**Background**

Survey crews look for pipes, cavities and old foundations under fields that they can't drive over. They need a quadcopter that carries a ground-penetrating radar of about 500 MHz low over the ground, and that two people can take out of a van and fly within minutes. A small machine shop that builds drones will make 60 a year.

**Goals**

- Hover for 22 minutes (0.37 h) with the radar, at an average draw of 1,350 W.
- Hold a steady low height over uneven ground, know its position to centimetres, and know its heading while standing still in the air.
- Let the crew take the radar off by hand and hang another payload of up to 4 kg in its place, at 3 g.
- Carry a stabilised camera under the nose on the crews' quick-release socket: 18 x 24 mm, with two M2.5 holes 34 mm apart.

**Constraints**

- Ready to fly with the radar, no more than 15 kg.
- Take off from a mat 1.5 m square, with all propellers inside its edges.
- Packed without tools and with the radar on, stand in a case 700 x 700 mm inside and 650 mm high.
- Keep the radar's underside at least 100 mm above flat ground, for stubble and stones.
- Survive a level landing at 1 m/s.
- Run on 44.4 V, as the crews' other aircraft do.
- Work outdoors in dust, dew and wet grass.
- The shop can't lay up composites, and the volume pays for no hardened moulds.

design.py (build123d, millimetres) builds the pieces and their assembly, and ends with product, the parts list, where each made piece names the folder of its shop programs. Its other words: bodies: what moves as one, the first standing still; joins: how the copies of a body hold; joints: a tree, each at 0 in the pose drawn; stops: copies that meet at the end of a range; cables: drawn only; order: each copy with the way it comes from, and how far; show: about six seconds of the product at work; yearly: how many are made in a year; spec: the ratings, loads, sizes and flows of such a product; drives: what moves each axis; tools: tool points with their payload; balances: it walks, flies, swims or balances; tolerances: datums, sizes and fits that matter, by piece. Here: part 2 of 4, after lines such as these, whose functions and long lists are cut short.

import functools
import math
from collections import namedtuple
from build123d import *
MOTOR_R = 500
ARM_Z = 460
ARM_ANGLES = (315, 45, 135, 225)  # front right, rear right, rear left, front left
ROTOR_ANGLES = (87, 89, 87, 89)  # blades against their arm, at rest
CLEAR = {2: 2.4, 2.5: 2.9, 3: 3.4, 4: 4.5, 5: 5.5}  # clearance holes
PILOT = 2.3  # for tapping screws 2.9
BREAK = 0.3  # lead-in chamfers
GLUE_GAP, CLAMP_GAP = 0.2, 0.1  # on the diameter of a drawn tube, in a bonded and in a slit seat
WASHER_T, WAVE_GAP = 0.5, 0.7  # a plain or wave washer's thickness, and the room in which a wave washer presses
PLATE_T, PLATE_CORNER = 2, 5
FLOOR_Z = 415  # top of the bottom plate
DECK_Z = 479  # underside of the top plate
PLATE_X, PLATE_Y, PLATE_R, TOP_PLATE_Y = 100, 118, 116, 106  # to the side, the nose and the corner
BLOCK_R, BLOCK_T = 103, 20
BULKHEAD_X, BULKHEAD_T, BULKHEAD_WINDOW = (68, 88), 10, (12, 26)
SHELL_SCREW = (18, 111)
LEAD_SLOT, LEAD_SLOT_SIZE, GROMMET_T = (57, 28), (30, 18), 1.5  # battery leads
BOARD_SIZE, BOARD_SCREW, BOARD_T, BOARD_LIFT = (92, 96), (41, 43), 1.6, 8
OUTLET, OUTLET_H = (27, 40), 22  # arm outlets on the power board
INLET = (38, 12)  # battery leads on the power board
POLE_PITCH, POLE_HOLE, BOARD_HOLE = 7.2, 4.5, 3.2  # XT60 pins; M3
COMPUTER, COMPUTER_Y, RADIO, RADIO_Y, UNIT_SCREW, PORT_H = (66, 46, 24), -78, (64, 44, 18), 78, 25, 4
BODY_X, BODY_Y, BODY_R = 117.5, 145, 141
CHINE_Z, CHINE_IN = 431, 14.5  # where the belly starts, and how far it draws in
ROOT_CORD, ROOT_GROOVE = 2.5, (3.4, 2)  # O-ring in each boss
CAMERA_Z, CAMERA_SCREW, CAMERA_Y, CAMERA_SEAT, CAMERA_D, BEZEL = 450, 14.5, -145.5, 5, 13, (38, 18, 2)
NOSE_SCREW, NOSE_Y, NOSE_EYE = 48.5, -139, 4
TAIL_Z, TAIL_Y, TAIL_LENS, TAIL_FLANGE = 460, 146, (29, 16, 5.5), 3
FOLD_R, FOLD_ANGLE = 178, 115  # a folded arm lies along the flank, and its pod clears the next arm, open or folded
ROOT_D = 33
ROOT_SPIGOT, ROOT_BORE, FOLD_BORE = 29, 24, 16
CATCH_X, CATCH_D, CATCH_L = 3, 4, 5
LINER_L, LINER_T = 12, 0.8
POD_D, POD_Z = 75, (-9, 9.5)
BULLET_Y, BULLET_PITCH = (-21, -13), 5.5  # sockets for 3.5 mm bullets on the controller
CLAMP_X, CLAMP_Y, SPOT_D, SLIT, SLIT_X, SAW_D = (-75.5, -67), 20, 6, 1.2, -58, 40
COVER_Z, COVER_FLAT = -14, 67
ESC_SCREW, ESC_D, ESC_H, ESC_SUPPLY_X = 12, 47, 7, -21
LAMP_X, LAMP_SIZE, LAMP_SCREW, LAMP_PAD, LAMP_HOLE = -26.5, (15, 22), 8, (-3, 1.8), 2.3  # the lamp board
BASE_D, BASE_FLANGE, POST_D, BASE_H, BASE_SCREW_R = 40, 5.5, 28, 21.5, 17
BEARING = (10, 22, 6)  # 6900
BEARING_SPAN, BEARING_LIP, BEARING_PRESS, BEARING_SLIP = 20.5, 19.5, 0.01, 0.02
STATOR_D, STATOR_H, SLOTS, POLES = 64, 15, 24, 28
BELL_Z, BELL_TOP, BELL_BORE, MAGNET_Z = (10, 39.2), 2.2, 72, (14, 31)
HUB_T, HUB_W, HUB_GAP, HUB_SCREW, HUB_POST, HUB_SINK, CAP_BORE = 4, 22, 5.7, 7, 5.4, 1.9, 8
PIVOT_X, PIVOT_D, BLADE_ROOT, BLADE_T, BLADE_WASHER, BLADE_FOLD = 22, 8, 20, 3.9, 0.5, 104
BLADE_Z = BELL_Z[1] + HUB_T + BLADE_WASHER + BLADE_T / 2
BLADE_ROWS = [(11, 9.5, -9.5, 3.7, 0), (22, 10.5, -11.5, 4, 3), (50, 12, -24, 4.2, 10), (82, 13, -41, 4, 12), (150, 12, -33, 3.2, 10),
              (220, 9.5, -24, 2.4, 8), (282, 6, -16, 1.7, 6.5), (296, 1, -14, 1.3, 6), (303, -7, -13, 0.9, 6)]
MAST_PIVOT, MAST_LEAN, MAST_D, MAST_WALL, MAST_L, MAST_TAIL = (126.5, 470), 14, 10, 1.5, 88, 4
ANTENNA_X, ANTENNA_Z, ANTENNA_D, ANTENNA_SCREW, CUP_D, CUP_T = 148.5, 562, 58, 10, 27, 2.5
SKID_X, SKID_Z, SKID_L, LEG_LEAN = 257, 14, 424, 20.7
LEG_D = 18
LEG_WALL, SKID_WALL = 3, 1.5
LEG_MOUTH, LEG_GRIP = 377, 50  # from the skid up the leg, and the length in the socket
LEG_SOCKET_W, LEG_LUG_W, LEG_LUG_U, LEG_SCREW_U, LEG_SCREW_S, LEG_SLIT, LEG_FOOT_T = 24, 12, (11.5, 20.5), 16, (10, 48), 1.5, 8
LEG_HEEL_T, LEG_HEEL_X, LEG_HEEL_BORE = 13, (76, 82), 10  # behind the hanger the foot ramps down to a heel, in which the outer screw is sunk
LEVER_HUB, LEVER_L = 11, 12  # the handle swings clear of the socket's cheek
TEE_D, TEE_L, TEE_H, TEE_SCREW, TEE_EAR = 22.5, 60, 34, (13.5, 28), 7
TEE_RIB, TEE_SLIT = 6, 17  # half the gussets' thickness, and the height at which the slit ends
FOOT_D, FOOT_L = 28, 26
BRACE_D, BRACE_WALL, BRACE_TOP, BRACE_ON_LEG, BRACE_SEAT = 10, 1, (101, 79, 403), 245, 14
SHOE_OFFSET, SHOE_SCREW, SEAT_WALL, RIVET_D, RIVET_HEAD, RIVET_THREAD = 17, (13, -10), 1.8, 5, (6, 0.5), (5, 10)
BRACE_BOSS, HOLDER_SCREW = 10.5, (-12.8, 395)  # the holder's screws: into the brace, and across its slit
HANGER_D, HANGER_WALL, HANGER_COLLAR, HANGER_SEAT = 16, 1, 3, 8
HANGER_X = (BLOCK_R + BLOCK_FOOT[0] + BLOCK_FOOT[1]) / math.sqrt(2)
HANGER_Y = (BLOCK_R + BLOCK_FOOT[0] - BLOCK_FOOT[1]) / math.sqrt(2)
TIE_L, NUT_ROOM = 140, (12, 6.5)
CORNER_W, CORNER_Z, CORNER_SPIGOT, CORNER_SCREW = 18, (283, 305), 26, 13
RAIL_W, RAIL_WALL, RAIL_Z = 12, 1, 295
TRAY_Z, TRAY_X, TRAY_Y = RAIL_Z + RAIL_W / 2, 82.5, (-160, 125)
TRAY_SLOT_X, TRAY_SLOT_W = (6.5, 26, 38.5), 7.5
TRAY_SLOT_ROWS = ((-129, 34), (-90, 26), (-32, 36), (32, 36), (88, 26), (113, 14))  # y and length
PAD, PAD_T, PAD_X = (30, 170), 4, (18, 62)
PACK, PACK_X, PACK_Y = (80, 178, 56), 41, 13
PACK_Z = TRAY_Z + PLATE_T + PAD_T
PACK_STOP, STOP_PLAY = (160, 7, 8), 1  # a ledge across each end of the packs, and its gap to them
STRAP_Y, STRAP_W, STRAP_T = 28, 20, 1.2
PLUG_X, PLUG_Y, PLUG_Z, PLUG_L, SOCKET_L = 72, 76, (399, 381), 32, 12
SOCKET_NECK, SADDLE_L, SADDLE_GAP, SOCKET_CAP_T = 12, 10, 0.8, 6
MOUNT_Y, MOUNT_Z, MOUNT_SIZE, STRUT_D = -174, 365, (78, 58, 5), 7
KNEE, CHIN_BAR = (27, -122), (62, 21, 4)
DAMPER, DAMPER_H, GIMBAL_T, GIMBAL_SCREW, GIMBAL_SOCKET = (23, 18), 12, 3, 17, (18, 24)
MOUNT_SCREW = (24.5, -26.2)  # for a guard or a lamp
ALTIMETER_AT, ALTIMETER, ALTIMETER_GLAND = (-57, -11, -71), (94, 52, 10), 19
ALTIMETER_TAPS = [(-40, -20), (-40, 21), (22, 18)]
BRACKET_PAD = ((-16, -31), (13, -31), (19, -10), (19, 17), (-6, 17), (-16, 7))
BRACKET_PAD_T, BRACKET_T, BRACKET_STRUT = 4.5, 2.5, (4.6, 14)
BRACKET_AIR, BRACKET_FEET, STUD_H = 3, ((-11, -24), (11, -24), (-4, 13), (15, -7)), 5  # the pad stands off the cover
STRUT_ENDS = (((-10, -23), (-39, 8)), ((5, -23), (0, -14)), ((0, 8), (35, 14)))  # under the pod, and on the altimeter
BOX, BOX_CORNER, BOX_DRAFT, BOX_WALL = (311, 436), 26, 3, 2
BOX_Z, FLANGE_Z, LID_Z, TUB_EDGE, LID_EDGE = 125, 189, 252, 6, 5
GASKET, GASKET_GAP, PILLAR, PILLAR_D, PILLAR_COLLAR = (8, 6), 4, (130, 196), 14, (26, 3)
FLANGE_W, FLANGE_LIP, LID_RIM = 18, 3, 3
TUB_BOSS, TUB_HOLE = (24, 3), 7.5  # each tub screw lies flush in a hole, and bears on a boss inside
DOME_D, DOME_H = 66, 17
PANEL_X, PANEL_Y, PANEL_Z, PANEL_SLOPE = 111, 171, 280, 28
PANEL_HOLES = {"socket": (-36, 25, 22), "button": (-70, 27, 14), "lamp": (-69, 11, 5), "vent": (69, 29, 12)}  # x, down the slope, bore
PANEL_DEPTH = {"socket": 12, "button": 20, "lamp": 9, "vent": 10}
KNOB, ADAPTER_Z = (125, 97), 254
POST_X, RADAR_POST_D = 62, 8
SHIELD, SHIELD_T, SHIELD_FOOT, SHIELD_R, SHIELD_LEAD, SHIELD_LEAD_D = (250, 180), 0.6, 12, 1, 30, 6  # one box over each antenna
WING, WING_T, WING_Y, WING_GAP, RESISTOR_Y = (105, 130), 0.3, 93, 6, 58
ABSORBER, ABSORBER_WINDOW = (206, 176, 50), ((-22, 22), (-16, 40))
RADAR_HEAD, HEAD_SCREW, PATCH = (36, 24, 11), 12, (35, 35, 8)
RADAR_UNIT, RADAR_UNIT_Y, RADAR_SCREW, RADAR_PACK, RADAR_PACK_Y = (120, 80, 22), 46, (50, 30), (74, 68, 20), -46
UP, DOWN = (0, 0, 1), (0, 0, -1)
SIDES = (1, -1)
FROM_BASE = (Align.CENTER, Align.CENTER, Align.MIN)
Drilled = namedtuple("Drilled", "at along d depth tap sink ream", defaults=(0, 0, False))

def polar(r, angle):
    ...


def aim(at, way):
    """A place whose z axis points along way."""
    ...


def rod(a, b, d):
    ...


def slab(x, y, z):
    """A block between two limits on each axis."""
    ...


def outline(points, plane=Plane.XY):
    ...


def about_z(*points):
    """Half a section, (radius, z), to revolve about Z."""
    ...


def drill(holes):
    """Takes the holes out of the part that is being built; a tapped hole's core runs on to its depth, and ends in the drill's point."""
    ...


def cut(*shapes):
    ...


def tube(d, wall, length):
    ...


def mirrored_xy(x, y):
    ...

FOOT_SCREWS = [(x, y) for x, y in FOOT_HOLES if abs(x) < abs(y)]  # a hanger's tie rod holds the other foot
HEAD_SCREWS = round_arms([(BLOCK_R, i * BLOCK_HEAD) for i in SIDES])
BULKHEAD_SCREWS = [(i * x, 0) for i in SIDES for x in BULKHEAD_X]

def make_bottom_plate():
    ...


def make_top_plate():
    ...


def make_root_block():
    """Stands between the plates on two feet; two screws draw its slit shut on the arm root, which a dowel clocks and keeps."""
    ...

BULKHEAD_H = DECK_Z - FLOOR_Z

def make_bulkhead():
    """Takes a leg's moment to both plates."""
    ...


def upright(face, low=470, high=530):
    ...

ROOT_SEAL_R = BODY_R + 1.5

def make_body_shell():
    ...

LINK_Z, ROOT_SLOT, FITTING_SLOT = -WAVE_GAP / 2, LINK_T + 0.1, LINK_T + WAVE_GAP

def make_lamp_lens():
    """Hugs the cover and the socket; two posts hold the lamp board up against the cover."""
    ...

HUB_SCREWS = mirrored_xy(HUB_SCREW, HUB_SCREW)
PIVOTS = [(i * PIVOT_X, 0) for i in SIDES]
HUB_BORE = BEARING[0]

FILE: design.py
HUB_HOLES = ([Drilled((x, y, HUB_T + HUB_GAP), DOWN, 3.2, HUB_T + HUB_GAP + 1) for x, y in HUB_SCREWS]
             + [Drilled((x, y, HUB_T + HUB_GAP), DOWN, 4, HUB_T + HUB_GAP + 1, HUB_T + HUB_GAP + 1) for x, y in PIVOTS])
CAP_HOLES = [Drilled((x, y, HUB_T), DOWN, d, HUB_T + 1) for places, d in ((HUB_SCREWS, 3.2), (PIVOTS, 4.2)) for x, y in places]
CAP_SINKS = [(x, y, d) for places, d in ((HUB_SCREWS, 6.2), (PIVOTS, 8.2)) for x, y in places]


def make_hub_plate():
    """Two posts are the blades' pivots; four more carry the cap and stop the folded blades. A wave washer under the cap gives each blade its drag."""
    with BuildPart() as part:
        with BuildSketch():
            SlotCenterToCenter(2 * PIVOT_X, HUB_W)
            Circle(HUB_BORE / 2, mode=Mode.SUBTRACT)
        extrude(amount=HUB_T)
        with BuildSketch(Plane.XY.offset(HUB_T)):
            with Locations(*HUB_SCREWS):
                Circle(HUB_POST / 2)
            with Locations(*PIVOTS):
                Circle(PIVOT_D / 2 - 0.04)
        extrude(amount=HUB_GAP)
        drill(HUB_HOLES)
    return part.part


def make_hub_cap():
    with BuildPart() as part:
        with BuildSketch():
            SlotCenterToCenter(2 * PIVOT_X, HUB_W + 0.6)
            Circle(CAP_BORE / 2, mode=Mode.SUBTRACT)
        extrude(amount=HUB_T)
        cut(*[rod((x, y, HUB_T - HUB_SINK), (x, y, HUB_T), d) for x, y, d in CAP_SINKS])
        drill(CAP_HOLES)
    return part.part


def aerofoil(x, lead, trail, thick, pitch, hand):
    """A cambered section at x, pitched about the blade's axis."""
    camber = (lead - trail) * 0.035 * min(pitch / 6, 1)
    steps = (0, 0.03, 0.12, 0.3, 0.5, 0.75, 1)
    swell = (0, 0.2, 0.39, 0.5, 0.45, 0.28, 0.09)
    skins = [[Vector(x, hand * (lead + (trail - lead) * s), 4 * camber * s * (1 - s) + side * thick * t).rotate(Axis.X, hand * pitch)
              for s, t in zip(steps, swell)] for side in SIDES]
    return Face(Wire([*(Edge.make_spline(s, parameters=[k / 6 for k in range(7)]) for s in skins), Edge.make_line(skins[0][-1], skins[1][-1])]))


def make_blade(hand):
    with BuildPart() as part:
        with BuildSketch():
            Circle(BLADE_ROOT / 2)
            Rectangle(BLADE_ROWS[0][0] + 2, BLADE_ROOT, align=(Align.MIN, Align.CENTER))
            Circle(PIVOT_D / 2, mode=Mode.SUBTRACT)
        extrude(amount=BLADE_T / 2, both=True)
        loft([aerofoil(*row, hand) for row in BLADE_ROWS], ruled=True)
    return part.part


# ======== Altimeter bracket, in the product's axes; the origin is the front right pod's

BRACKET_TOP = COVER_Z - BRACKET_AIR


def make_altimeter_bracket():
    """Hangs on the two studs that hold the controller, and stands on four feet, so that air passes over the cover."""
    ax, ay, az = ALTIMETER_AT
    screws = [polar(i * ESC_SCREW, ARM_ANGLES[0] + 90) for i in SIDES]
    with BuildPart() as part:
        with BuildSketch(Plane.XY.offset(BRACKET_TOP)) as pad:
            Polygon(*BRACKET_PAD, align=None)
            fillet(pad.vertices(), 3)
        extrude(amount=-BRACKET_PAD_T)
        add([rod((x, y, BRACKET_TOP), (x, y, COVER_Z), 5) for x, y in BRACKET_FEET])
        for top, (x, y) in STRUT_ENDS:
            start = Vector(*top, BRACKET_TOP - 3)
            run = Vector(ax + x, ay + y, az + 1) - start
            add(Solid.extrude(Pos(start) * Face.make_rect(BRACKET_STRUT[0] * math.hypot(run.X, run.Z) / -run.Z, BRACKET_STRUT[1]), run))
        with BuildSketch(Plane.XY.offset(az)):
            with Locations((ax, ay)):
                RectangleRounded(*ALTIMETER[:2], 5)
        extrude(amount=BRACKET_T)
        cut(*[rod((x, y, COVER_Z), (x, y, COVER_Z - STUD_H), 7) for x, y in screws])
        drill([Drilled((x, y, BRACKET_TOP), DOWN, CLEAR[3], BRACKET_PAD_T + 1) for x, y in screws])
        drill([Drilled((ax + x, ay + y, az), UP, CLEAR[2.5], BRACKET_T + 0.5) for x, y in ALTIMETER_TAPS])
    return part.part


# ======== Landing gear. A leg's frame has its origin on the skid's axis, Z up the leg and X outward.

LEG_PLACE = Pos(SKID_X, 0, SKID_Z) * Rot(0, -LEG_LEAN, 0)
LEG_START = LEG_D / 2 + 2
LEG_L = LEG_MOUTH + LEG_GRIP - LEG_START
LEG_HOLES = [Drilled((0, LEG_D / 2, BRACE_ON_LEG + SHOE_SCREW[1] - LEG_START), (0, -1, 0), RIVET_D, 4)]
SOCKET_PLACE = LEG_PLACE * Pos(0, 0, LEG_MOUTH)


def in_socket(x, z):
    """A point of the product, as (x, z) of the right leg socket."""
    p = (SOCKET_PLACE.inverse() * Pos(x, 0, z)).position
    return p.X, p.Z


UNDER_Z = FLOOR_Z - PLATE_T
LEG_BORE = LEG_D + CLAMP_GAP
LEG_UPRIGHT = tuple(Vector(UP).rotate(Axis.Y, LEG_LEAN))
LEG_SOCKET_HOLES = ([Drilled((u, 0, s), LEG_UPRIGHT, CLEAR[5], LEG_FOOT_T + 1) for u, s in (in_socket(x, UNDER_Z - LEG_FOOT_T) for x in BULKHEAD_X)]
                    + [Drilled((LEG_SCREW_U, -LEG_LUG_W / 2, s), (0, 1, 0), CLEAR[3], LEG_LUG_W / 2 - 0.5) for s in LEG_SCREW_S]
                    + [Drilled((LEG_SCREW_U, LEG_SLIT / 2, s), (0, 1, 0), 3, LEG_LUG_W / 2, LEG_LUG_W / 2) for s in LEG_SCREW_S])


@functools.cache
def leg_socket_side():
    """The socket from the front: a foot with a deep heel under the plate, a cheek along the belly, and the clamp's lug."""
    inner, (outer, lug) = -LEG_LUG_U[0], LEG_LUG_U
    toe, instep = (in_socket(x, UNDER_Z - LEG_FOOT_T) for x in (BULKHEAD_X[0] - 6, LEG_HEEL_X[0]))
    heel = in_socket(LEG_HEEL_X[1], UNDER_Z - LEG_HEEL_T)
    crook = (inner, heel[1] - (inner - heel[0]) * math.tan(math.radians(LEG_LEAN)))
    knee = in_socket(PLATE_X + 2.5, UNDER_Z)
    points = [(inner, 0), (outer, 0), (lug, 5), (lug, LEG_GRIP + 4), in_socket(BODY_X - 2.5, CHINE_Z - 4), knee, in_socket(BULKHEAD_X[0] - 6, UNDER_Z), toe, instep, heel, crook]
    with BuildSketch(mode=Mode.PRIVATE) as side:
        Polygon(*points, align=None)
        fillet([v for v in side.vertices() if any(math.dist((v.X, v.Y), p) < 0.01 for p in (knee, instep, crook))], 4.2)
        fillet([v for v in side.vertices() if v.X > lug - 0.01], 3)
    return side.sketch.face()


def make_leg_socket():
    with BuildPart() as part:
        extrude(Plane.XZ * leg_socket_side(), LEG_SOCKET_W / 2, both=True)
        cut(*[slab((LEG_LUG_U[0], 30), sorted((i * LEG_LUG_W / 2, i * LEG_SOCKET_W)), (-5, LEG_GRIP + 25)) for i in SIDES])
        cut(slab((LEG_D / 2 - 2, 30), (-LEG_SLIT / 2, LEG_SLIT / 2), (-5, LEG_GRIP + 25)), rod((0, 0, 0), (0, 0, LEG_GRIP), LEG_BORE))
        drill(LEG_SOCKET_HOLES)
        seat = Vector(LEG_SOCKET_HOLES[1].at)
        cut(rod(seat, seat - Vector(LEG_UPRIGHT) * LEG_HEEL_T, LEG_HEEL_BORE))  # counterbore for the outer screw
    return part.part


def make_leg():
    with BuildPart() as part:
        add(tube(LEG_D, LEG_WALL, LEG_L))
        drill(LEG_HOLES)
    return part.part


def make_skid():
    return tube(LEG_D, SKID_WALL, SKID_L)


def make_skid_tee():
    """The skid is bonded in; the upright is slit fore and aft, and clamps the leg."""
    y, z = TEE_SCREW
    with BuildPart() as part:
        add([rod((0, -TEE_L / 2, 0), (0, TEE_L / 2, 0), TEE_D), rod((0, 0, 0), (0, 0, TEE_H), TEE_D + 0.5)])
        extrude(outline([(-28, 5), (28, 5), (28, 11), (17, z), (-17, z), (-28, 11)], Plane.YZ), TEE_RIB, both=True)  # gussets
        with BuildSketch(Plane.YZ):
            with Locations((0, z)):
                SlotCenterToCenter(2 * y, 9)
        extrude(amount=TEE_EAR, both=True)
        cut(rod((0, -TEE_L, 0), (0, TEE_L, 0), LEG_D + GLUE_GAP), rod((0, 0, LEG_START), (0, 0, TEE_H), LEG_BORE), slab((-0.6, 0.6), (-30, 30), (TEE_SLIT, TEE_H)))
        cut(rod((0, -30, TEE_SLIT), (0, 30, TEE_SLIT), 2))  # round end of the slit
        drill([Drilled((TEE_EAR, i * y, z), (-1, 0, 0), CLEAR[3], 2 * TEE_EAR + 1) for i in SIDES])
    return part.part


BRACE_LOW = (LEG_PLACE * Pos(0, SHOE_OFFSET, BRACE_ON_LEG)).position
BRACE_WAY = (Vector(BRACE_TOP) - BRACE_LOW).normalized()
BRACE_L = round((Vector(BRACE_TOP) - BRACE_LOW).length)


BRACE_ACROSS = BRACE_WAY.cross(Vector(UP)).normalized()
BRACE_PIN = BRACE_LOW + BRACE_WAY * (BRACE_L - BRACE_SEAT / 2) + BRACE_ACROSS * BRACE_BOSS
BRACE_HOLES = [Drilled((BRACE_D / 2, 0, BRACE_L - BRACE_SEAT / 2), (-1, 0, 0), 3, 3)]


def make_brace():
    """Bonded in its shoe, and pinned in the holder by a screw: the two come off as one spare."""
    with BuildPart() as part:
        add(tube(BRACE_D, BRACE_WALL, BRACE_L))
        drill(BRACE_HOLES)
    return part.part


def make_brace_shoe():
    """A saddle on the back of the right leg; the origin is on the leg's axis."""
    way, low = BRACE_WAY.rotate(Axis.Y, LEG_LEAN), Vector(0, SHOE_OFFSET, 0)
    with BuildPart() as part:
        add(slab((-6, 6), (5, SHOE_SCREW[0]), (-16, 12)))
        add(rod(low - way * 3, low + way * BRACE_SEAT, BRACE_D + 2 * SEAT_WALL))
        cut(rod((0, 0, -20), (0, 0, 20), LEG_D + GLUE_GAP), rod(low, low + way * 30, BRACE_D + GLUE_GAP))
        cut(rod((0, 0, SHOE_SCREW[1]), (0, LEG_D / 2 + RIVET_HEAD[1], SHOE_SCREW[1]), RIVET_HEAD[0] + 0.5))
        drill([Drilled((0, *SHOE_SCREW), (0, -1, 0), CLEAR[3], 6)])
    return part.part


SADDLE_Z, PLUG_REACH, HOLDER_EARS = sum(PLUG_Z) / 2, HANGER_X - PLUG_X - 3, (-7.5, 6)


def saddles(low, high):
    """Two seats for the battery sockets and the web between them, from x = low to high; the origin lies between the sockets, at their flanges."""
    heights = [z - SADDLE_Z for z in PLUG_Z]
    with BuildPart(mode=Mode.PRIVATE) as form:
        add([rod((0, -SADDLE_L, z), (0, 0, z), SOCKET_NECK + 4) for z in heights])
        add(slab((-SADDLE_GAP / 2 - SOCKET_CAP_T, PLUG_REACH), (-SADDLE_L, 0), (heights[1] + 4, heights[0] - 4)))
        add(slab((low, high), (-SADDLE_L, 0), (-20, 20)), mode=Mode.INTERSECT)
        cut(*[rod((0, -SADDLE_L, z), (0, 0, z), SOCKET_NECK) for z in heights])
    return form.part


def make_plug_holder():
    """Clamped on the right rear hanger; it carries the top of the brace and two battery sockets. The origin is on the hanger's axis, at the floor."""
    shift, (ear_y, ear_z) = Vector(HANGER_X, HANGER_Y, 0), HOLDER_SCREW
    top, pin, (x, y) = BRACE_LOW + BRACE_WAY * BRACE_L - shift, BRACE_PIN - shift, (PLUG_X - HANGER_X, PLUG_Y - HANGER_Y)
    with BuildPart() as part:
        add(rod((0, 0, PLUG_Z[1]), (0, 0, UNDER_Z - HANGER_COLLAR - 0.5), HANGER_D + 2 * SEAT_WALL))
        add([rod(top + BRACE_WAY * 2.5, top - BRACE_WAY * BRACE_SEAT, BRACE_D + 2 * SEAT_WALL), rod(pin, pin - BRACE_ACROSS * BRACE_BOSS, 7)])
        add([slab((-2, 5), (6, 14), (394, 404)), slab(HOLDER_EARS, (ear_y - 4, -5), (ear_z - 5, ear_z + 5))])
        add(Pos(x, y, SADDLE_Z) * saddles(SADDLE_GAP / 2, PLUG_REACH))
        cut(rod((0, 0, 370), (0, 0, 420), HANGER_D + GLUE_GAP), rod(top, top - BRACE_WAY * 30, BRACE_D + GLUE_GAP), slab((-SLIT / 2, SLIT / 2), (-20, 0), (370, 420)))
        drill([Drilled(pin, -BRACE_ACROSS, PILOT, 7), Drilled((x, y - SADDLE_L / 2, SADDLE_Z), (1, 0, 0), PILOT, 8),
               Drilled((HOLDER_EARS[1], ear_y, ear_z), (-1, 0, 0), PILOT, 15), Drilled((HOLDER_EARS[1], ear_y, ear_z), (-1, 0, 0), CLEAR[3], HOLDER_EARS[1] - 0.5)])
    return part.part


def make_socket_cap():
    """One screw draws it onto both battery sockets."""
    with BuildPart() as part:
        add(saddles(-20, -SADDLE_GAP / 2))
        drill([Drilled((0, -SADDLE_L / 2, 0), (-1, 0, 0), CLEAR[3], SOCKET_CAP_T + 1)])
    return part.part


# ======== Tray: each hanger is a tube drawn up against a root block by a tie rod

HANGER_FOOT = CORNER_Z[1] - HANGER_SEAT
HANGER_L = UNDER_Z - HANGER_COLLAR - HANGER_FOOT
COLLAR_OUTSIDE = [(HANGER_D / 2 - HANGER_WALL - 0.5, -HANGER_COLLAR - 4), (HANGER_D / 2 - HANGER_WALL - 0.1, -HANGER_COLLAR - 3.6),
                  (HANGER_D / 2 - HANGER_WALL - 0.1, -HANGER_COLLAR), (HANGER_D / 2, -HANGER_COLLAR), (HANGER_D / 2, 0)]


def make_hanger():
    return tube(HANGER_D, HANGER_WALL, HANGER_L)


def make_hanger_collar():
    with BuildPart() as part:
        revolve(about_z((CLEAR[4] / 2, 0), (CLEAR[4] / 2, -HANGER_COLLAR - 4), *COLLAR_OUTSIDE), Axis.Z)
    return part.part


CORNER_LOW, CORNER_HIGH = (z - RAIL_Z for z in CORNER_Z)
SPIGOT_W, HANGER_BORE = RAIL_W - 2 * RAIL_WALL - 0.25, HANGER_D + 0.2
CORNER_HOLES = [Drilled((0, 0, CORNER_HIGH), DOWN, CLEAR[4], CORNER_HIGH - CORNER_LOW + 1),
                Drilled((-CORNER_SCREW, -SPIGOT_W / 2, 0), (0, 1, 0), 3, SPIGOT_W + 1, SPIGOT_W + 1),
                Drilled((POST_X - HANGER_X, 0, SPIGOT_W / 2), DOWN, CLEAR[3], SPIGOT_W + 1)]


def make_tray_corner():
    """Its spigot fills the rail under the tray screw; the origin is where the hanger's axis crosses the rail's."""
    with BuildPart() as part:
        with BuildSketch(Plane.XY.offset(CORNER_LOW)):
            Rectangle(CORNER_W, CORNER_W + 1)
        extrude(amount=CORNER_HIGH - CORNER_LOW)
        with BuildSketch(Plane.YZ.offset(-CORNER_W / 2)):
            RectangleRounded(SPIGOT_W, SPIGOT_W, 1.5)
        extrude(amount=-CORNER_SPIGOT)
        cut(rod((0, 0, CORNER_HIGH), (0, 0, CORNER_HIGH - HANGER_SEAT), HANGER_BORE), rod((0, 0, CORNER_LOW), (0, 0, CORNER_LOW + NUT_ROOM[1]), NUT_ROOM[0]))
        drill(CORNER_HOLES)
    return part.part


RAIL_HALF = HANGER_X - CORNER_W / 2 - 0.2
RAIL_HOLES = [h for i in SIDES for h in (Drilled((i * POST_X, 0, RAIL_W / 2), DOWN, CLEAR[3], RAIL_W + 1),
                                         Drilled((i * (HANGER_X - CORNER_SCREW), -RAIL_W / 2, 0), (0, 1, 0), CLEAR[3], RAIL_W + 1))]


def make_tray_rail():
    with BuildPart() as part:
        with BuildSketch(Plane.YZ):
            Rectangle(RAIL_W, RAIL_W)
            Rectangle(RAIL_W - 2 * RAIL_WALL, RAIL_W - 2 * RAIL_WALL, mode=Mode.SUBTRACT)
        extrude(amount=RAIL_HALF, both=True)
        drill(RAIL_HOLES)
    return part.part


POSTS = mirrored_xy(POST_X, HANGER_Y)
STOP_Y = [PACK_Y + i * ((PACK[1] + PACK_STOP[1]) / 2 + STOP_PLAY) for i in SIDES]
STOP_SCREWS = [(i * PAD_X[1], y) for y in STOP_Y for i in SIDES]


def make_tray():
    with BuildPart() as part:
        with BuildSketch() as plan:
            half = [(TRAY_X - 5, TRAY_Y[0]), (TRAY_X - 5, -100), (TRAY_X, -90), (TRAY_X, TRAY_Y[1] - 15), (TRAY_X - 8, TRAY_Y[1])]
            Polygon(*half, *[(-x, y) for x, y in reversed(half)], align=None)
            fillet(plan.vertices(), 4)
            for y, length in TRAY_SLOT_ROWS:
                with Locations(*[(i * x, y) for x in TRAY_SLOT_X for i in SIDES]):
                    RectangleRounded(TRAY_SLOT_W, length, 1.5, mode=Mode.SUBTRACT)
            with Locations(*POSTS, *STOP_SCREWS):
                Circle(CLEAR[3] / 2, mode=Mode.SUBTRACT)
        extrude(amount=PLATE_T)
    return part.part


def make_pack_stop():
    """The packs drop in between two of these, and the straps keep them down."""
    with BuildPart() as part:
        Box(*PACK_STOP, align=FROM_BASE)
        chamfer(part.edges().group_by(Axis.Z)[-1], 1)
        drill([Drilled((i * PAD_X[1], 0, 0), UP, PILOT, PACK_STOP[2] + 1) for i in SIDES])
    return part.part


def make_pack_pad():
    """Keeps a pack from sliding, and off the screw heads."""
    with BuildPart() as part:
        with BuildSketch():
            RectangleRounded(*PAD, 4)
        extrude(amount=PAD_T)
    return part.part


# ======== Nose mount; the origin is the middle of its base's underside

def make_nose_frame():
    w, l, t = MOUNT_SIZE
    shift = Vector(0, MOUNT_Y, MOUNT_Z)
    with BuildPart() as part:
        for i in SIDES:
            eye = Vector(i * NOSE_SCREW, NOSE_Y - NOSE_EYE, CAMERA_Z) - shift
            knee = Vector(i * KNEE[0], KNEE[1], UNDER_Z - CHIN_BAR[2]) - shift
            corner = Vector(i * (w / 2 - 4), -l / 2 + 6, t + 2)
            add(rod(eye + (0, -0.4, -6), corner, STRUT_D))
            add(rod(corner + (-i * 0.3, 22, -3), knee, STRUT_D - 1))
            add(rod(knee + (-i, 0, 0), (i * 9, l / 2 - 4, 3), STRUT_D - 1))
            add(rod(corner + (0, 0, -t), corner + (0, 0, 9), STRUT_D + 0.6))
            with BuildSketch(Plane(eye + (0, NOSE_EYE, 0), x_dir=(1, 0, 0), z_dir=(0, -1, 0))):
                with Locations((0, -3)):
                    SlotOverall(15, 9, rotation=90)
            extrude(amount=NOSE_EYE)
            cut(rod(eye, eye + (0, -8, 0), 6.2))
            drill([Drilled(eye, (0, 1, 0), 3.2, 5)])
        with BuildSketch():
            RectangleRounded(w, l, 7)
            RectangleRounded(32, l - 18, 6, mode=Mode.SUBTRACT)
        extrude(amount=t)
        with BuildSketch(Plane.XY.offset(UNDER_Z - MOUNT_Z)):  # the bar under the chin
            with Locations((0, -SHELL_SCREW[1] - 5.5 - MOUNT_Y)):
                RectangleRounded(*CHIN_BAR[:2], 4)
        extrude(amount=-CHIN_BAR[2])
        drill([Drilled((i * SHELL_SCREW[0], -SHELL_SCREW[1] - MOUNT_Y, UNDER_Z - MOUNT_Z), DOWN, 3.2, CHIN_BAR[2] + 1) for i in SIDES])
        drill([Drilled((x, y, t), DOWN, 6, t + 1) for x, y in mirrored_xy(*DAMPER)])
        drill([Drilled((i * MOUNT_SCREW[0], MOUNT_SCREW[1], t), DOWN, 1.7, t + 1) for i in SIDES])
    return part.part


def make_gimbal_plate():
    with BuildPart() as part:
        with BuildSketch():
            RectangleRounded(28, 2 * DAMPER[1] + 8, 3)
            with GridLocations(0, 2 * DAMPER[1], 1, 2):
                SlotCenterToCenter(2 * DAMPER[0], 11)
            with Locations(*mirrored_xy(*DAMPER)):
                Circle(3, mode=Mode.SUBTRACT)
            Rectangle(GIMBAL_SOCKET[0] + 0.4, GIMBAL_SOCKET[1] + 0.4, mode=Mode.SUBTRACT)
            with GridLocations(0, 2 * GIMBAL_SCREW, 1, 2):
                Circle(CLEAR[2.5] / 2, mode=Mode.SUBTRACT)
        extrude(amount=GIMBAL_T)
    return part.part


# ======== Ground radar

def make_adapter_plate():
    kx, ky = KNOB
    quarter = [(kx - 17, 0), (kx - 17, ky - 22), (kx + 9, ky - 10), (kx + 9, ky + 10), (kx - 35, ky + 10), (POST_X, ky - 2)]
    half = [(x, -y) for x, y in quarter[:0:-1]] + quarter[1:]
    with BuildPart() as part:
        with BuildSketch() as plan:
            Polygon(*half, *[(-x, -y) for x, y in half], align=None)
            fillet(plan.vertices(), 7)
            Circle(DOME_D / 2 + 7, mode=Mode.SUBTRACT)
            with Locations(*mirrored_xy(*KNOB)):
                Circle(CLEAR[4] / 2, mode=Mode.SUBTRACT)
            with Locations(*POSTS):
                Circle(CLEAR[3] / 2, mode=Mode.SUBTRACT)
        extrude(amount=PLATE_T)
    return part.part


RADAR_POST_L = RAIL_Z - RAIL_W / 2 - ADAPTER_Z - PLATE_T
RADAR_POST_HOLES = [Drilled((0, 0, 0), UP, 3, 11, 8.5), Drilled((0, 0, RADAR_POST_L), DOWN, 3, 11, 8.5)]


def make_radar_post():
    with BuildPart() as part:
        Cylinder(RADAR_POST_D / 2, RADAR_POST_L, align=FROM_BASE)
        chamfer(part.edges().filter_by(GeomType.CIRCLE), BREAK)
        drill(RADAR_POST_HOLES)
    return part.part


def box_plan(grow):
    with BuildSketch(mode=Mode.PRIVATE) as plan:
        RectangleRounded(BOX[0] + 2 * grow, BOX[1] + 2 * grow, BOX_CORNER + grow)
    return plan.sketch.face()


def box_form(height, inset, edge):
    """A drafted, round-edged block on the seam's plane; inset gives its inside."""
    with BuildPart(mode=Mode.PRIVATE) as form:
        top = height - inset
        loft([box_plan(-inset), Pos(0, 0, top) * box_plan(-inset - top * math.tan(math.radians(BOX_DRAFT)))], ruled=True)
        fillet(form.edges().group_by(Axis.Z)[-1], edge - inset)
    return form.part


SEAM_Z = FLANGE_Z + GASKET_GAP
LID_H, TUB_H = LID_Z - SEAM_Z, FLANGE_Z - BOX_Z
PANEL_PLACE = Pos(0, PANEL_Y, PANEL_Z - SEAM_Z) * Rot(-PANEL_SLOPE, 0, 0)  # Y runs down the slope


def panel_point(name, depth=0):
    return PANEL_PLACE * Pos(*PANEL_HOLES[name][:2], -depth)


LID_HOLES = ([Drilled(tuple(panel_point(n).position), tuple(Vector(DOWN).rotate(Axis.X, -PANEL_SLOPE)), h[2], 4) for n, h in PANEL_HOLES.items()]
             + [Drilled((x, y, LID_H), DOWN, 8, 4) for x, y in mirrored_xy(*KNOB)])


def lid_form(inset):
    """The lid with its dome and sloping panel, as a solid."""
    lean, slope = math.tan(math.radians(BOX_DRAFT)), math.tan(math.radians(PANEL_SLOPE))
    with BuildPart(mode=Mode.PRIVATE) as panel:
        low, high = LID_H - 12, PANEL_Z - SEAM_Z + 2
        rear = lambda z: BOX[1] / 2 - inset - z * lean - 0.1
        front = lambda z: PANEL_Y + inset - (high - z) * lean
        side = lambda z: PANEL_X - inset + (high - z) * lean
        extrude(outline([(front(low), low), (rear(low), low), (rear(high), high), (front(high), high)], Plane.YZ), BOX[0], both=True)
        extrude(outline([(-side(low), low), (side(low), low), (side(high), high), (-side(high), high)], Plane.XZ), BOX[1], both=True, mode=Mode.INTERSECT)
        split(bisect_by=Plane(PANEL_PLACE * Pos(0, 0, -inset)), keep=Keep.BOTTOM)
        fillet([e for e in panel.edges() if e.center().Z > low + 1], 4 - inset)
    with BuildPart(mode=Mode.PRIVATE) as dome:
        with Locations((0, 0, LID_H - 5)):
            Cone(DOME_D / 2 + 1 - inset, DOME_D / 2 - inset, DOME_H + 5 - inset, align=FROM_BASE)
        fillet(dome.edges().group_by(Axis.Z)[-1], 3.5 - inset)
    return box_form(LID_H, inset, LID_EDGE) + panel.part + dome.part


def make_radar_lid():
    with BuildPart() as part:
        add(lid_form(0))
        extrude(box_plan(LID_RIM), BOX_WALL)
        cut(lid_form(BOX_WALL))
        drill(LID_HOLES)
    return part.part


TUB_HOLES = [Drilled((x, y, TUB_H), DOWN, TUB_HOLE, BOX_WALL + 1) for x, y in mirrored_xy(*PILLAR)]


def tub_lip(lift):
    """What lies under the flange and its stepped lip, with the tub upside down."""
    with BuildPart(mode=Mode.PRIVATE) as form:
        extrude(Pos(0, 0, -5) * box_plan(FLANGE_W + 10), 5 + lift + FLANGE_LIP)
        start = FLANGE_W - FLANGE_LIP - 1.5 - 0.55 * lift
        loft([Pos(0, 0, lift + k) * box_plan(start + k) for k in (0, FLANGE_LIP)], ruled=True, mode=Mode.SUBTRACT)
    return form.part


def make_radar_tub():
    """Drawn upside down, as it is formed; z = 0 is the flange's face."""
    with BuildPart() as part:
        add(tub_lip(BOX_WALL))
        cut(tub_lip(0), slab((-300, 300), (-300, 300), (-6, 0)))
        add(upright(box_plan(FLANGE_W), -1, 10), mode=Mode.INTERSECT)
        add(box_form(TUB_H, 0, TUB_EDGE))
        loft([Pos(0, 0, BOX_WALL) * box_plan(1.2), Pos(0, 0, BOX_WALL + 1.5) * box_plan(-0.4)], ruled=True)  # the sheet fills the corner
        cut(box_form(TUB_H, BOX_WALL, TUB_EDGE))
        drill(TUB_HOLES)
    return part.part


PILLAR_L = LID_Z - BOX_Z - 2 * BOX_WALL - TUB_BOSS[1]
PILLAR_HOLES = [Drilled((0, 0, 0), UP, 4, 10)]  # for a heat-set insert


def make_lid_pillar():
    """Solvent-welded under the lid, in a collar; the tub is screwed up against it, which squeezes the gasket by a third."""
    with BuildPart() as part:
        Cylinder(PILLAR_D / 2, PILLAR_L, align=FROM_BASE)
        drill(PILLAR_HOLES)
    return part.part


def make_pillar_collar():
    d, t = PILLAR_COLLAR
    return tube(d, (d - PILLAR_D - GLUE_GAP) / 2, t)


def make_tub_boss():
    d, t = TUB_BOSS
    return tube(d, (d - CLEAR[3]) / 2, t)


SHIELD_H, SHIELD_RELIEF = WING_T + ABSORBER[2] + SHIELD_T, SHIELD_R + SHIELD_T + 0.5
PROCESSOR_SCREWS = [(x, RADAR_UNIT_Y - WING_Y + y) for x, y in mirrored_xy(*RADAR_SCREW)[::2]]
HEAD_TAPS = [(i * HEAD_SCREW, 0) for i in SIDES]
SHIELD_HOLES = [(x, y, CLEAR[3]) for x, y in PROCESSOR_SCREWS + HEAD_TAPS] + [(0, SHIELD_LEAD, SHIELD_LEAD_D)]


def folded_section(half, inner, outer):
    """A strip of the shield's sheet from half of its corners; inner and outer number those that are bent."""
    with BuildSketch(mode=Mode.PRIVATE) as section:
        Polygon(*half, *[(-x, z) for x, z in reversed(half)], align=None)
        for corners, r in ((inner, SHIELD_R), (outer, SHIELD_R + SHIELD_T)):
            fillet([v for v in section.vertices() if any(math.dist((abs(v.X), v.Y), half[k]) < 0.01 for k in corners)], r)
    return section.sketch.face()

def make_radar_shield():
    """A box of thin sheet, open below, over one antenna: it screens it from the other, grounds its resistors and carries the electronics."""
    x, y, h, t, foot = SHIELD[0] / 2, SHIELD[1] / 2, SHIELD_H, SHIELD_T, SHIELD[0] / 2 + SHIELD_FOOT
    with BuildPart() as part:
        extrude(Plane.XZ * folded_section([(x, h), (x, t), (foot, t), (foot, 0), (x - t, 0), (x - t, h - t)], (1, 5), (0, 4)), y - SHIELD_RELIEF, both=True)
        extrude(Plane.YZ * folded_section([(y, h), (y, t), (y - t, t), (y - t, h - t)], (3,), (0,)), x - SHIELD_RELIEF, both=True)
        drill([Drilled((x, y, h), DOWN, d, 2) for x, y, d in SHIELD_HOLES])
    return part.part


def make_antenna_wing():
    """Half a bow tie."""
    length, width = WING
    with BuildPart() as part:
        with BuildSketch() as plan:
            Polygon((0, -4), (length, -width / 2), (length, width / 2), (0, 4), align=None)
            fillet(plan.vertices(), 2)
        extrude(amount=WING_T)
    return part.part


def make_power_board():
    with BuildPart() as part:
        with BuildSketch():
            RectangleRounded(*BOARD_SIZE, 4)
            with Locations(*mirrored_xy(*BOARD_SCREW)):
                Circle(BOARD_HOLE / 2, mode=Mode.SUBTRACT)
            with Locations(*[(i * INLET[0], INLET[1]) for i in SIDES], *[(x + i * POLE_PITCH / 2, y) for x, y in mirrored_xy(*OUTLET) for i in SIDES]):
                Circle(POLE_HOLE / 2, mode=Mode.SUBTRACT)
        extrude(amount=BOARD_T)
    return part.part


# ======== Bought parts

HEADS = {"ISO4762": {2: (3.8, 2), 2.5: (4.5, 2.5), 3: (5.5, 3), 4: (7, 4), 5: (8.5, 5)}, "ISO7380": {2: (3.5, 1.3), 2.5: (4.7, 1.4), 3: (5.7, 1.65), 4: (7.6, 2.2)},
         "ISO10642": {3: (6.7, 1.86)}, "TAPPING": {2.2: (4.2, 1.8), 2.9: (5.5, 2.4)}}


@functools.cache
def make_screw(kind, d, length):
    across, high = HEADS[kind][d]
    r, R = d / 2, across / 2
    head, top = {"ISO4762": ([(r, 0), (R, 0), (R, high * 0.9), (R * 0.9, high)], high),
                 "ISO7380": ([(r, 0), (R, 0), (R, high * 0.15), (R * 0.85, high * 0.5), (R * 0.45, high)], high),
                 "ISO10642": ([(r, -high), (R, 0)], 0), "TAPPING": ([(r, 0), (R, 0), (R, high * 0.55), (R * 0.65, high)], high)}[kind]
    tip = [(0.1 * d, -length), (r, 0.8 * d - length)] if kind == "TAPPING" else [(0.38 * d, -length), (r, 0.12 * d - length)]
    with BuildPart() as part:
        revolve(about_z((0, -length), *tip, *head, (0, top)), Axis.Z)
        with BuildSketch(Plane.XY.offset(top)):
            RegularPolygon(0.33 * d, 6, major_radius=False)
        extrude(amount=-0.55 * high, mode=Mode.SUBTRACT)
    return part.part


def make_turned(*points):
    with BuildPart() as part:
        revolve(about_z(*points), Axis.Z)
    return part.part


def make_ring(bore, outside, low, high):
    return make_turned((bore / 2, low), (outside / 2, low), (outside / 2, high), (bore / 2, high))


def make_lock_nut(d, flats, hexagon_h, high):
    with BuildPart() as part:
        with BuildSketch():
            RegularPolygon(flats / 2, 6, major_radius=False)
        extrude(amount=hexagon_h)
        Cylinder(0.46 * flats, high, align=FROM_BASE)
        Cylinder(d / 2, high, align=FROM_BASE, mode=Mode.SUBTRACT)
    return part.part


def make_thumb_screw(d, length, neck, neck_h, across, high):
    """Its head has a socket for a key too."""
    with BuildPart() as part:
        revolve(about_z((0, -length), (d / 2, -length), (d / 2, 0), (neck / 2, 0), (neck / 2, neck_h), (across / 2, neck_h),
                        (across / 2, high - 0.6), (across / 2 - 0.6, high), (0, high)), Axis.Z)
        with BuildSketch(Plane.XY.offset(high)):
            RegularPolygon(0.4 * d, 6, major_radius=False)
        extrude(amount=-2.5, mode=Mode.SUBTRACT)
    return part.part


def make_set_screw(d, length):
    """Its top face is z = 0."""
    with BuildPart() as part:
        revolve(about_z((0, -length), (0.38 * d, -length), (d / 2, 0.12 * d - length), (d / 2, 0), (0, 0)), Axis.Z)
        with BuildSketch():
            RegularPolygon(d / 4, 6, major_radius=False)
        extrude(amount=-0.39 * length, mode=Mode.SUBTRACT)
    return part.part


def make_ball_catch():
    """A threaded plunger, drawn with its ball pushed in; z = 0 is the ball's tip."""
    r, ball = CATCH_D / 2, 0.3
    with BuildPart() as part:
        revolve(about_z((0, 0), (0.4, 0), (0.8, ball), (r - 0.4, ball), (r, ball + 0.4), (r, CATCH_L - 0.4), (r - 0.4, CATCH_L), (0, CATCH_L)), Axis.Z)
        cut(slab((-0.3, 0.3), (-r, r), (CATCH_L - 0.7, CATCH_L)))
    return part.part


def make_stud():
    """A hexagon spacer, male at one end and female at the other; its shoulder is z = 0."""
    with BuildPart() as part:
        with BuildSketch():
            RegularPolygon(2.75, 6, major_radius=False)
        extrude(amount=STUD_H)
        add(rod((0, 0, 0), (0, 0, -8), 3))
        cut(rod((0, 0, 0.7), (0, 0, STUD_H), 3))
    return part.part


def make_pin(d, length):
    return make_turned((0, 0), (0.4 * d, 0), (d / 2, 0.1 * d), (d / 2, length - 0.1 * d), (0.4 * d, length), (0, length))


def make_clamp_lever():
    """An M3 screw with a tall hub and a short handle."""
    z = LEVER_HUB - 2
    with BuildPart() as part:
        revolve(about_z((0, -12), (1.5, -12), (1.5, 0), (3.5, 0), (3.5, LEVER_HUB - 0.5), (3, LEVER_HUB), (0, LEVER_HUB)), Axis.Z)
        add(rod((0, 0, z), (LEVER_L, 0, z), 2.6))
        with Locations((LEVER_L, 0, z)):
            Sphere(2)
    return part.part


def make_o_ring(bore, cord):
    with BuildPart() as part:
        Torus((bore + cord) / 2, cord / 2)
    return part.part


def make_battery_socket(pin):
    """A pin that stands back in its shroud; the neck lies between two flanges, the outer of which starts at z = 0."""
    neck, flange, shroud = SOCKET_NECK / 2, SOCKET_NECK / 2 + 0.8, pin / 2 + 1.7
    return make_turned((0, -SOCKET_L), (flange, -SOCKET_L), (flange, -SADDLE_L - 0.3), (neck, -SADDLE_L - 0.3), (neck, 0), (flange, 0), (flange, 12),
                       (shroud, 12), (shroud, 0.5), (pin / 2, 0.5), (pin / 2, 9), (pin / 2 - 0.5, 9.5), (0, 9.5))


def make_battery_plug(pin):
    """The pack's live contact is a sleeve inside the insulating nose."""
    nose = pin / 2 + 1.6
    return make_turned((0, 11), (pin / 2, 11), (pin / 2, 1), (nose, 1), (nose, 12), (5.8, 12), (5.8, PLUG_L - 4), (4, PLUG_L), (0, PLUG_L))


def make_stator():
    """Laminated star with a coil on each tooth."""
    with BuildPart() as part:
        with BuildSketch():
            Circle(19)
            with PolarLocations(25, SLOTS):
                Rectangle(13, 2.6)
            with PolarLocations(STATOR_D / 2 - 0.7, SLOTS):
                Rectangle(1.2, 6.4)
            Circle(POST_D / 2, mode=Mode.SUBTRACT)
        extrude(amount=STATOR_H)
        with BuildSketch(Plane.XY.offset(-2.5)):
            with PolarLocations(25.5, SLOTS):
                Trapezoid(7, 9.4, 82, rotation=90)
        extrude(amount=STATOR_H + 5)
    return part.part


def make_magnet_ring():
    with BuildPart() as part:
        with BuildSketch():
            Circle(BELL_BORE / 2 - 0.02)
            Circle(BELL_BORE / 2 - 1.6, mode=Mode.SUBTRACT)
            with PolarLocations(STATOR_D / 2 + 1.45, POLES):
                Rectangle(2.1, 6)
        extrude(amount=MAGNET_Z[1] - MAGNET_Z[0])
    return part.part


def make_controller():
    """Heat spreader, potted board and two capacitors; z = 0 lies on the cover."""
    with BuildPart() as part:
        Cylinder(ESC_D / 2, ESC_H, align=FROM_BASE)
        add([rod((x, -9, ESC_H), (x, 9, ESC_H), 8) for x in (12.5, 20.7)])
        add(slab((ESC_SUPPLY_X, ESC_SUPPLY_X + 8), (-8, 8), (ESC_H, ESC_H + 7)))  # supply and signal terminals
        add(slab((-1.5 * BULLET_PITCH, 1.5 * BULLET_PITCH), BULLET_Y, (ESC_H, ESC_H + 5)))  # bullet sockets, across the pod from the phase leads' seal
        cut(*[rod((0, i * ESC_SCREW, 0), (0, i * ESC_SCREW, 6), 3) for i in SIDES])
    return part.part


def make_case(size, taps=(), ports=(), corner=3):
    """An electronic unit on z = 0, with M3 holes from below and its sockets as (x, y, z) limits."""
    with BuildPart() as part:
        with BuildSketch():
            RectangleRounded(size[0], size[1], corner)
        extrude(amount=size[2])
        chamfer(part.edges().group_by(Axis.Z)[-1], 1)
        for port in ports:
            add(slab(*port))
        for x, y in taps:
            cut(rod((x, y, 0), (x, y, 6), 3))
    return part.part


def make_floor_unit(size):
    return make_case(size, [(i * UNIT_SCREW, 0) for i in SIDES], [((-24, 24), (-6, 6), (size[2], size[2] + PORT_H))])


def make_camera():
    """Looks along +z; z = 0 is its flange's face."""
    with BuildPart() as part:
        with BuildSketch():
            SlotOverall(36, 14)
            with GridLocations(2 * CAMERA_SCREW, 0, 2, 1):
                Circle(1.25, mode=Mode.SUBTRACT)
        extrude(amount=-4)
        add(slab((-9.5, 9.5), (-9.5, 9.5), (-18, -1)))
        revolve(about_z((0, 0), (6.2, 0), (6.2, 7.5), (5, 7.5), (3, 8.3), (0, 8.6)), Axis.Z)
    return part.part


def make_antenna():
    r = ANTENNA_D / 2
    with BuildPart() as part:
        with BuildSketch(Plane.XZ):
            with BuildLine():
                Polyline((0, 12.8), (0, 0), (14, 0), (r - 1, 2.3), (r, 3.3), (r, 9.5), (r - 1, 10.3))
                RadiusArc((r - 1, 10.3), (0, 12.8), -160)
            make_face()
        revolve(axis=Axis.Z)
        cut(*[rod((0, i * ANTENNA_SCREW, 0), (0, i * ANTENNA_SCREW, 5), 2.5) for i in SIDES])
    return part.part


def make_altimeter():
    """Hangs from z = 0, its antenna face down."""
    l, w, h = ALTIMETER
    with BuildPart() as part:
        with BuildSketch():
            RectangleRounded(l, w, 5)
        extrude(amount=-h)
        chamfer(part.edges().group_by(Axis.Z)[0], 1)
        add([rod((l / 2 - 1, 0, -h / 2), (l / 2 + ALTIMETER_GLAND, 0, -h / 2), 3.6), *[rod((l / 2 + x, 0, -h / 2), (l / 2 + x + 3, 0, -h / 2), 6) for x in (-1, 4.5, 10, 15)]])
        cut(*[rod((x, y, 0), (x, y, -5), 2.5) for x, y in ALTIMETER_TAPS])
    return part.part


def make_pack():
    with BuildPart() as part:
        Box(*PACK, align=FROM_BASE)
        fillet(part.edges().filter_by(Axis.Y), 2)
    return part.part


def make_strap():
    """A closed band round both packs and the tray."""
    low, high, half = TRAY_Z - PACK_Z, PACK[2], TRAY_X
    loop = [(half, low), (half, low + PLATE_T), (PACK_X + PACK[0] / 2, high), (-PACK_X - PACK[0] / 2, high), (-half, low + PLATE_T), (-half, low)]
    with BuildPart() as part:
        with BuildSketch(Plane.XZ):
            Polygon(*loop, align=None)
            offset(amount=STRAP_T)
            Polygon(*loop, align=None, mode=Mode.SUBTRACT)
        extrude(amount=STRAP_W / 2, both=True)
    return part.part


def make_rubber_foot():
    """A cap on the skid's end, which lies at z = 0."""
    with BuildPart() as part:
        with Locations((0, 0, 4 - FOOT_L)):
            Cylinder(FOOT_D / 2, FOOT_L, align=FROM_BASE)
        fillet(part.edges().filter_by(GeomType.CIRCLE), 3.5)
        cut(rod((0, 0, 0), (0, 0, -FOOT_L), 0.97 * LEG_D), rod((0, 0, 3.5), (0, 0, 4), LEG_D))
    return part.part


def make_damper():
    """A barbed neck at each end snaps through its plate."""
    h, low, high = DAMPER_H, -MOUNT_SIZE[2], DAMPER_H + GIMBAL_T
    return make_turned((1.5, low - 1.5), (2.8, low - 1.5), (3.7, low), (3, low), (3, 0), (5, 0), (7, h * 0.3), (7, h * 0.7), (5, h),
                       (3, h), (3, high), (3.7, high), (2.8, high + 1.5), (1.5, high + 1.5))


def make_gimbal_socket():
    """Its flange lies on z = 0."""
    x, y = GIMBAL_SOCKET[0] / 2, GIMBAL_SOCKET[1] / 2
    with BuildPart() as part:
        add([slab((-x, x), (-y, y), (-10, 4)), slab((-x - 3, x + 3), (-GIMBAL_SCREW - 4, GIMBAL_SCREW + 4), (0, 4))])
        cut(rod((0, 0, -10), (0, 0, -4), 13), *[rod((0, i * GIMBAL_SCREW, 0), (0, i * GIMBAL_SCREW, 4), 2.5) for i in SIDES])
    return part.part


def make_outlet():
    """An XT60 pair, plugged together; the chamfered end keys it."""
    with BuildPart() as part:
        extrude(outline([(-8, -4), (5.5, -4), (8, -1.5), (8, 1.5), (5.5, 4), (-8, 4)]), OUTLET_H)
    return part.part


def make_lead_grommet():
    """Lines a slot of the bottom plate, whose underside is z = 0."""
    with BuildPart() as part:
        for grow, low, high in ((0, 0, PLATE_T), (GROMMET_T, -1, 0), (GROMMET_T, PLATE_T, PLATE_T + 1)):
            with BuildSketch(Plane.XY.offset(low)):
                SlotOverall(*(size + 2 * grow for size in LEAD_SLOT_SIZE), rotation=90)
                SlotOverall(*(size - 2 * GROMMET_T for size in LEAD_SLOT_SIZE), rotation=90, mode=Mode.SUBTRACT)
            extrude(amount=high - low)
    return part.part


def make_bush(hole, length, wall):
    """A rubber sleeve, a little larger than its hole, whose flange lies on z = 0."""
    r = hole / 2
    return make_turned((r - wall, 1), (r + 1, 1), (r + 1, 0), (1.03 * r, 0), (1.03 * r, -length), (r - wall, -length))


def make_liner(hole, length):
    """A length of silicone sleeve, a little larger than the hole that it lines."""
    return make_ring(hole - 1.6, 1.03 * hole, 0, length)


def make_wire_seal(hole, length, wire, places):
    """A rubber plug at its free size, a tenth over its hole; squeezed in, it closes round each wire."""
    with BuildPart() as part:
        with BuildSketch():
            Circle(0.55 * hole)
            with Locations(*places):
                Circle(wire / 2, mode=Mode.SUBTRACT)
        extrude(amount=length)
    return part.part


def make_fold_liner():
    """Lines the knuckle's bore, along X, from one side of the link's slot to the other."""
    with BuildPart() as part:
        with BuildSketch(Plane.YZ):
            Circle(FOLD_BORE / 2 - 0.02)
            Circle(FOLD_BORE / 2 - LINER_T, mode=Mode.SUBTRACT)
            Rectangle(FOLD_BORE, FITTING_SLOT, align=(Align.MIN, Align.CENTER), mode=Mode.SUBTRACT)
        extrude(amount=LINER_L)
    return part.part


def make_rivet_nut():
    """As set: its head lies on z = 0, and its shank has bulged inside the tube."""
    r, (across, high), grip = RIVET_D / 2, RIVET_HEAD, -LEG_WALL - 0.6
    return make_turned((1.6, high), (across / 2, high), (across / 2, 0), (r, 0), (r, grip), (r + 0.8, grip - 0.4), (r + 0.8, grip - 0.9), (r, grip - 1.3),
                       (r, -RIVET_THREAD[1]), (1.5, -RIVET_THREAD[1]), (1.5, -RIVET_THREAD[0]), (1.6, -RIVET_THREAD[0]))


def make_gasket():
    """Drawn at its free height, on z = 0."""
    with BuildPart() as part:
        extrude(box_plan(GASKET[0] - BOX_WALL), GASKET[1])
        extrude(box_plan(-BOX_WALL), GASKET[1], mode=Mode.SUBTRACT)
    return part.part


def make_absorber():
    """Fills a shield behind its antenna, with a window for the head and its feed."""
    with BuildPart() as part:
        Box(*ABSORBER, align=FROM_BASE)
        cut(slab(*ABSORBER_WINDOW, (0, ABSORBER[2])), *[rod((x, y, 0), (x, y, ABSORBER[2]), 10) for x, y in PROCESSOR_SCREWS])
    return part.part


def make_resistor():
    """Its flat leads lie on a wing's corner and against the shield's wall, which is x = 0."""
    reach = SHIELD[0] / 2 - SHIELD_T - WING_GAP / 2 - WING[0] + 4
    with BuildPart() as part:
        add([slab((-reach, 0), (-1.5, 1.5), (0, 0.4)), slab((-0.4, 0), (-1.5, 1.5), (0, 6)), slab((-12, -5), (-2, 2), (0, 2))])
    return part.part


def make_grommet(hole, grip):
    r = hole / 2
    return make_turned((r - 0.8, 1), (r + 1, 1), (r + 1, 0), (r, 0), (r, -grip), (r + 0.7, -grip), (r, -grip - 0.8), (r - 0.8, -grip - 0.8))


def make_panel_part(name, *head, play=0):
    r, depth = (PANEL_HOLES[name][2] - play) / 2, PANEL_DEPTH[name]
    return make_turned((0, -depth), (r, -depth), (r, 0), *head)


def make_radar_socket():
    """The tab on its flange takes the tether of a dust cap."""
    with BuildPart() as part:
        add(make_panel_part("socket", (16, 0), (16, 2), (12, 3), (12, 6), (8, 6), (8, 1), (0, 1)))
        with BuildSketch():
            with Locations((18, 0)):
                SlotOverall(11, 6)
        extrude(amount=1.5)
    return part.part


def make_panel_nut(name):
    d = PANEL_HOLES[name][2]
    return make_ring(d, d + 5, -BOX_WALL - 3, -BOX_WALL)


# ======== Places

ARMS = [Rot(0, 0, angle) * Pos(0, 0, ARM_Z) for angle in ARM_ANGLES]
FOLDS = [arm * Pos(FOLD_R, 0, 0) for arm in ARMS]
PODS = [arm * Pos(MOTOR_R, 0, 0) for arm in ARMS]
DECKS = [pod * Pos(0, 0, POD_Z[1]) for pod in PODS]
ROTORS = [pod * Rot(0, 0, angle) for pod, angle in zip(PODS, ROTOR_ANGLES)]
HUBS = [rotor * Pos(0, 0, BELL_Z[1]) for rotor in ROTORS]
BLADES = [[rotor * Rot(0, 0, turn) * Pos(PIVOT_X, 0, BLADE_Z) for turn in (0, 180)] for rotor in ROTORS]
FLANKS = [Rot(0, 0, turn) for turn in (0, 180)]  # right, left
MAST_FEET = [flank * Pos(MAST_PIVOT[0], 0, MAST_PIVOT[1]) for flank in FLANKS]
ANTENNAS = [flank * Pos(ANTENNA_X, 0, ANTENNA_Z) for flank in FLANKS]
LEGS = [flank * LEG_PLACE for flank in FLANKS]
LEG_SOCKETS = [flank * SOCKET_PLACE for flank in FLANKS]
BACK_LEGS = [Pos(i * SKID_X, 0, SKID_Z) * Rot(0, -i * LEG_LEAN, 0) for i in SIDES]  # both with Y to the rear
MOUNT = Pos(0, MOUNT_Y, MOUNT_Z)
GIMBAL = MOUNT * Pos(0, 0, MOUNT_SIZE[2] + DAMPER_H)
ALTIMETER_POD = Pos(PODS[0].position)
ALTIMETER_TOP = ALTIMETER_POD * Pos(*ALTIMETER_AT)
CAMERA = Plane((0, CAMERA_Y, CAMERA_Z), x_dir=(1, 0, 0), z_dir=(0, -1, 0)).location
TAIL = Plane((0, TAIL_Y - 4.5, TAIL_Z), x_dir=(1, 0, 0), z_dir=(0, 1, 0)).location
LID = Pos(0, 0, SEAM_Z)
RADAR_FLOOR = BOX_Z + BOX_WALL
SHIELD_TOP = RADAR_FLOOR + SHIELD_H
SHIELDS = [flank * Pos(0, WING_Y, RADAR_FLOOR) for flank in FLANKS]  # rear, front
BOARD_Z = FLOOR_Z + BOARD_LIFT + WASHER_T
TOP_Z = DECK_Z + PLATE_T
FLIP = Rot(180, 0, 0)
RED_PLUGS, BLACK_PLUGS = ([aim((i * PLUG_X, PLUG_Y, z), (0, 1, 0)) for i, z in zip(SIDES, heights)] for heights in (PLUG_Z, PLUG_Z[::-1]))
SADDLES = [Pos(i * PLUG_X, PLUG_Y - SADDLE_L / 2, SADDLE_Z) * Rot(0, 90 - 90 * i, 0) for i in SIDES]
LAMP_BACK = -TAIL_FLANGE - BOARD_T


def to_side(i, vector):
    """A point or direction of the right side, on side i."""
    return Vector(i * vector.X, vector.Y, vector.Z)


def from_above(points, z):
    return [Pos(x, y, z) for x, y in points]


def from_below(points, z):
    return [Pos(x, y, z) * FLIP for x, y in points]


def each(places, inner):
    """Every inner place on every one of the places."""
    return [place * spot for place in places for spot in inner]


# name: standard, thread, length
SCREWS = {
    "Frame screw, thread lock": ("ISO7380", 4, 8), "Root screw, thread lock": ("ISO4762", 4, 30), "Leg socket screw, thread lock": ("ISO4762", 5, 20),
    "Unit screw, thread lock": ("ISO7380", 3, 6), "Canopy screw, nylon patch": ("ISO7380", 3, 8),
    "Short tapping screw": ("TAPPING", 2.9, 9.5), "Long tapping screw": ("TAPPING", 2.9, 13), "Tail lamp screw": ("TAPPING", 2.2, 6.5),
    "Camera screw, nylon patch": ("ISO7380", 2.5, 10), "Small screw, nylon patch": ("ISO4762", 2.5, 6), "Mast pivot screw": ("ISO4762", 3, 25),
    "Clamp screw, thread lock": ("ISO4762", 3, 12), "Motor screw, thread lock": ("ISO4762", 3, 8), "Cover screw, thread lock": ("ISO10642", 3, 10),
    "Lens screw, nylon patch": ("ISO4762", 2, 12), "Shaft screw, thread lock": ("ISO7380", 4, 10), "Hub screw, thread lock": ("ISO7380", 3, 18),
    "Blade screw, thread lock": ("ISO7380", 4, 10), "Rail screw, thread lock": ("ISO7380", 3, 10), "Tray screw, thread lock": ("ISO7380", 3, 20),
    "Post screw, thread lock": ("ISO7380", 3, 8), "Controller screw, thread lock": ("ISO4762", 3, 8), "Brace screw, thread lock": ("ISO7380", 3, 16),
    "Tee screw": ("ISO4762", 3, 20), "Tub screw, nylon patch": ("ISO7380", 3, 8), "Sleeve stop screw, thread lock": ("ISO4762", 2.5, 5),
    "Mount screw": ("TAPPING", 2.2, 4.5)}


def screws(name, places):
    return copies(make_screw(*SCREWS[name]), places)


def copies(piece, places):
    return [place * piece for place in places]


if __name__ == "__main__":
    hub_top = HUB_T + HUB_GAP + HUB_T - HUB_SINK
    bearing_places = each(DECKS, [Pos(0, 0, 0), Pos(0, 0, BEARING_SPAN - BEARING[2])])
    lens, lamp_places = make_lamp_lens(), [pod * Pos(LAMP_X, 0, COVER_Z) * FLIP for pod in PODS]
    shoe, holder = make_brace_shoe(), make_plug_holder()
    panel = {name: LID * panel_point(name) for name in PANEL_HOLES}
    assembly = Compound(children=[
        Pos(0, 0, UNDER_Z) * make_bottom_plate(),  # Bottom plate-1
        Pos(0, 0, DECK_Z) * make_top_plate(),  # Top plate-1
        *copies(make_root_block(), each(ARMS, [Pos(BLOCK_R, 0, 0)])),  # Root block
        *copies(make_bulkhead(), each(FLANKS, [Pos(sum(BULKHEAD_X) / 2, BULKHEAD_T / 2, FLOOR_Z + BULKHEAD_H / 2) * Rot(90, 0, 0)])),  # Bulkhead
        *screws("Frame screw, thread lock", from_below(FOOT_SCREWS, UNDER_Z) + from_above(HEAD_SCREWS + BULKHEAD_SCREWS, TOP_Z)),  # Frame screw, thread lock
        Location() * make_body_shell(),  # Body shell-1
        *copies(make_o_ring(ROOT_D, ROOT_CORD), each(ARMS, [aim((ROOT_SEAL_R, 0, 0), (1, 0, 0))])),  # Root seal
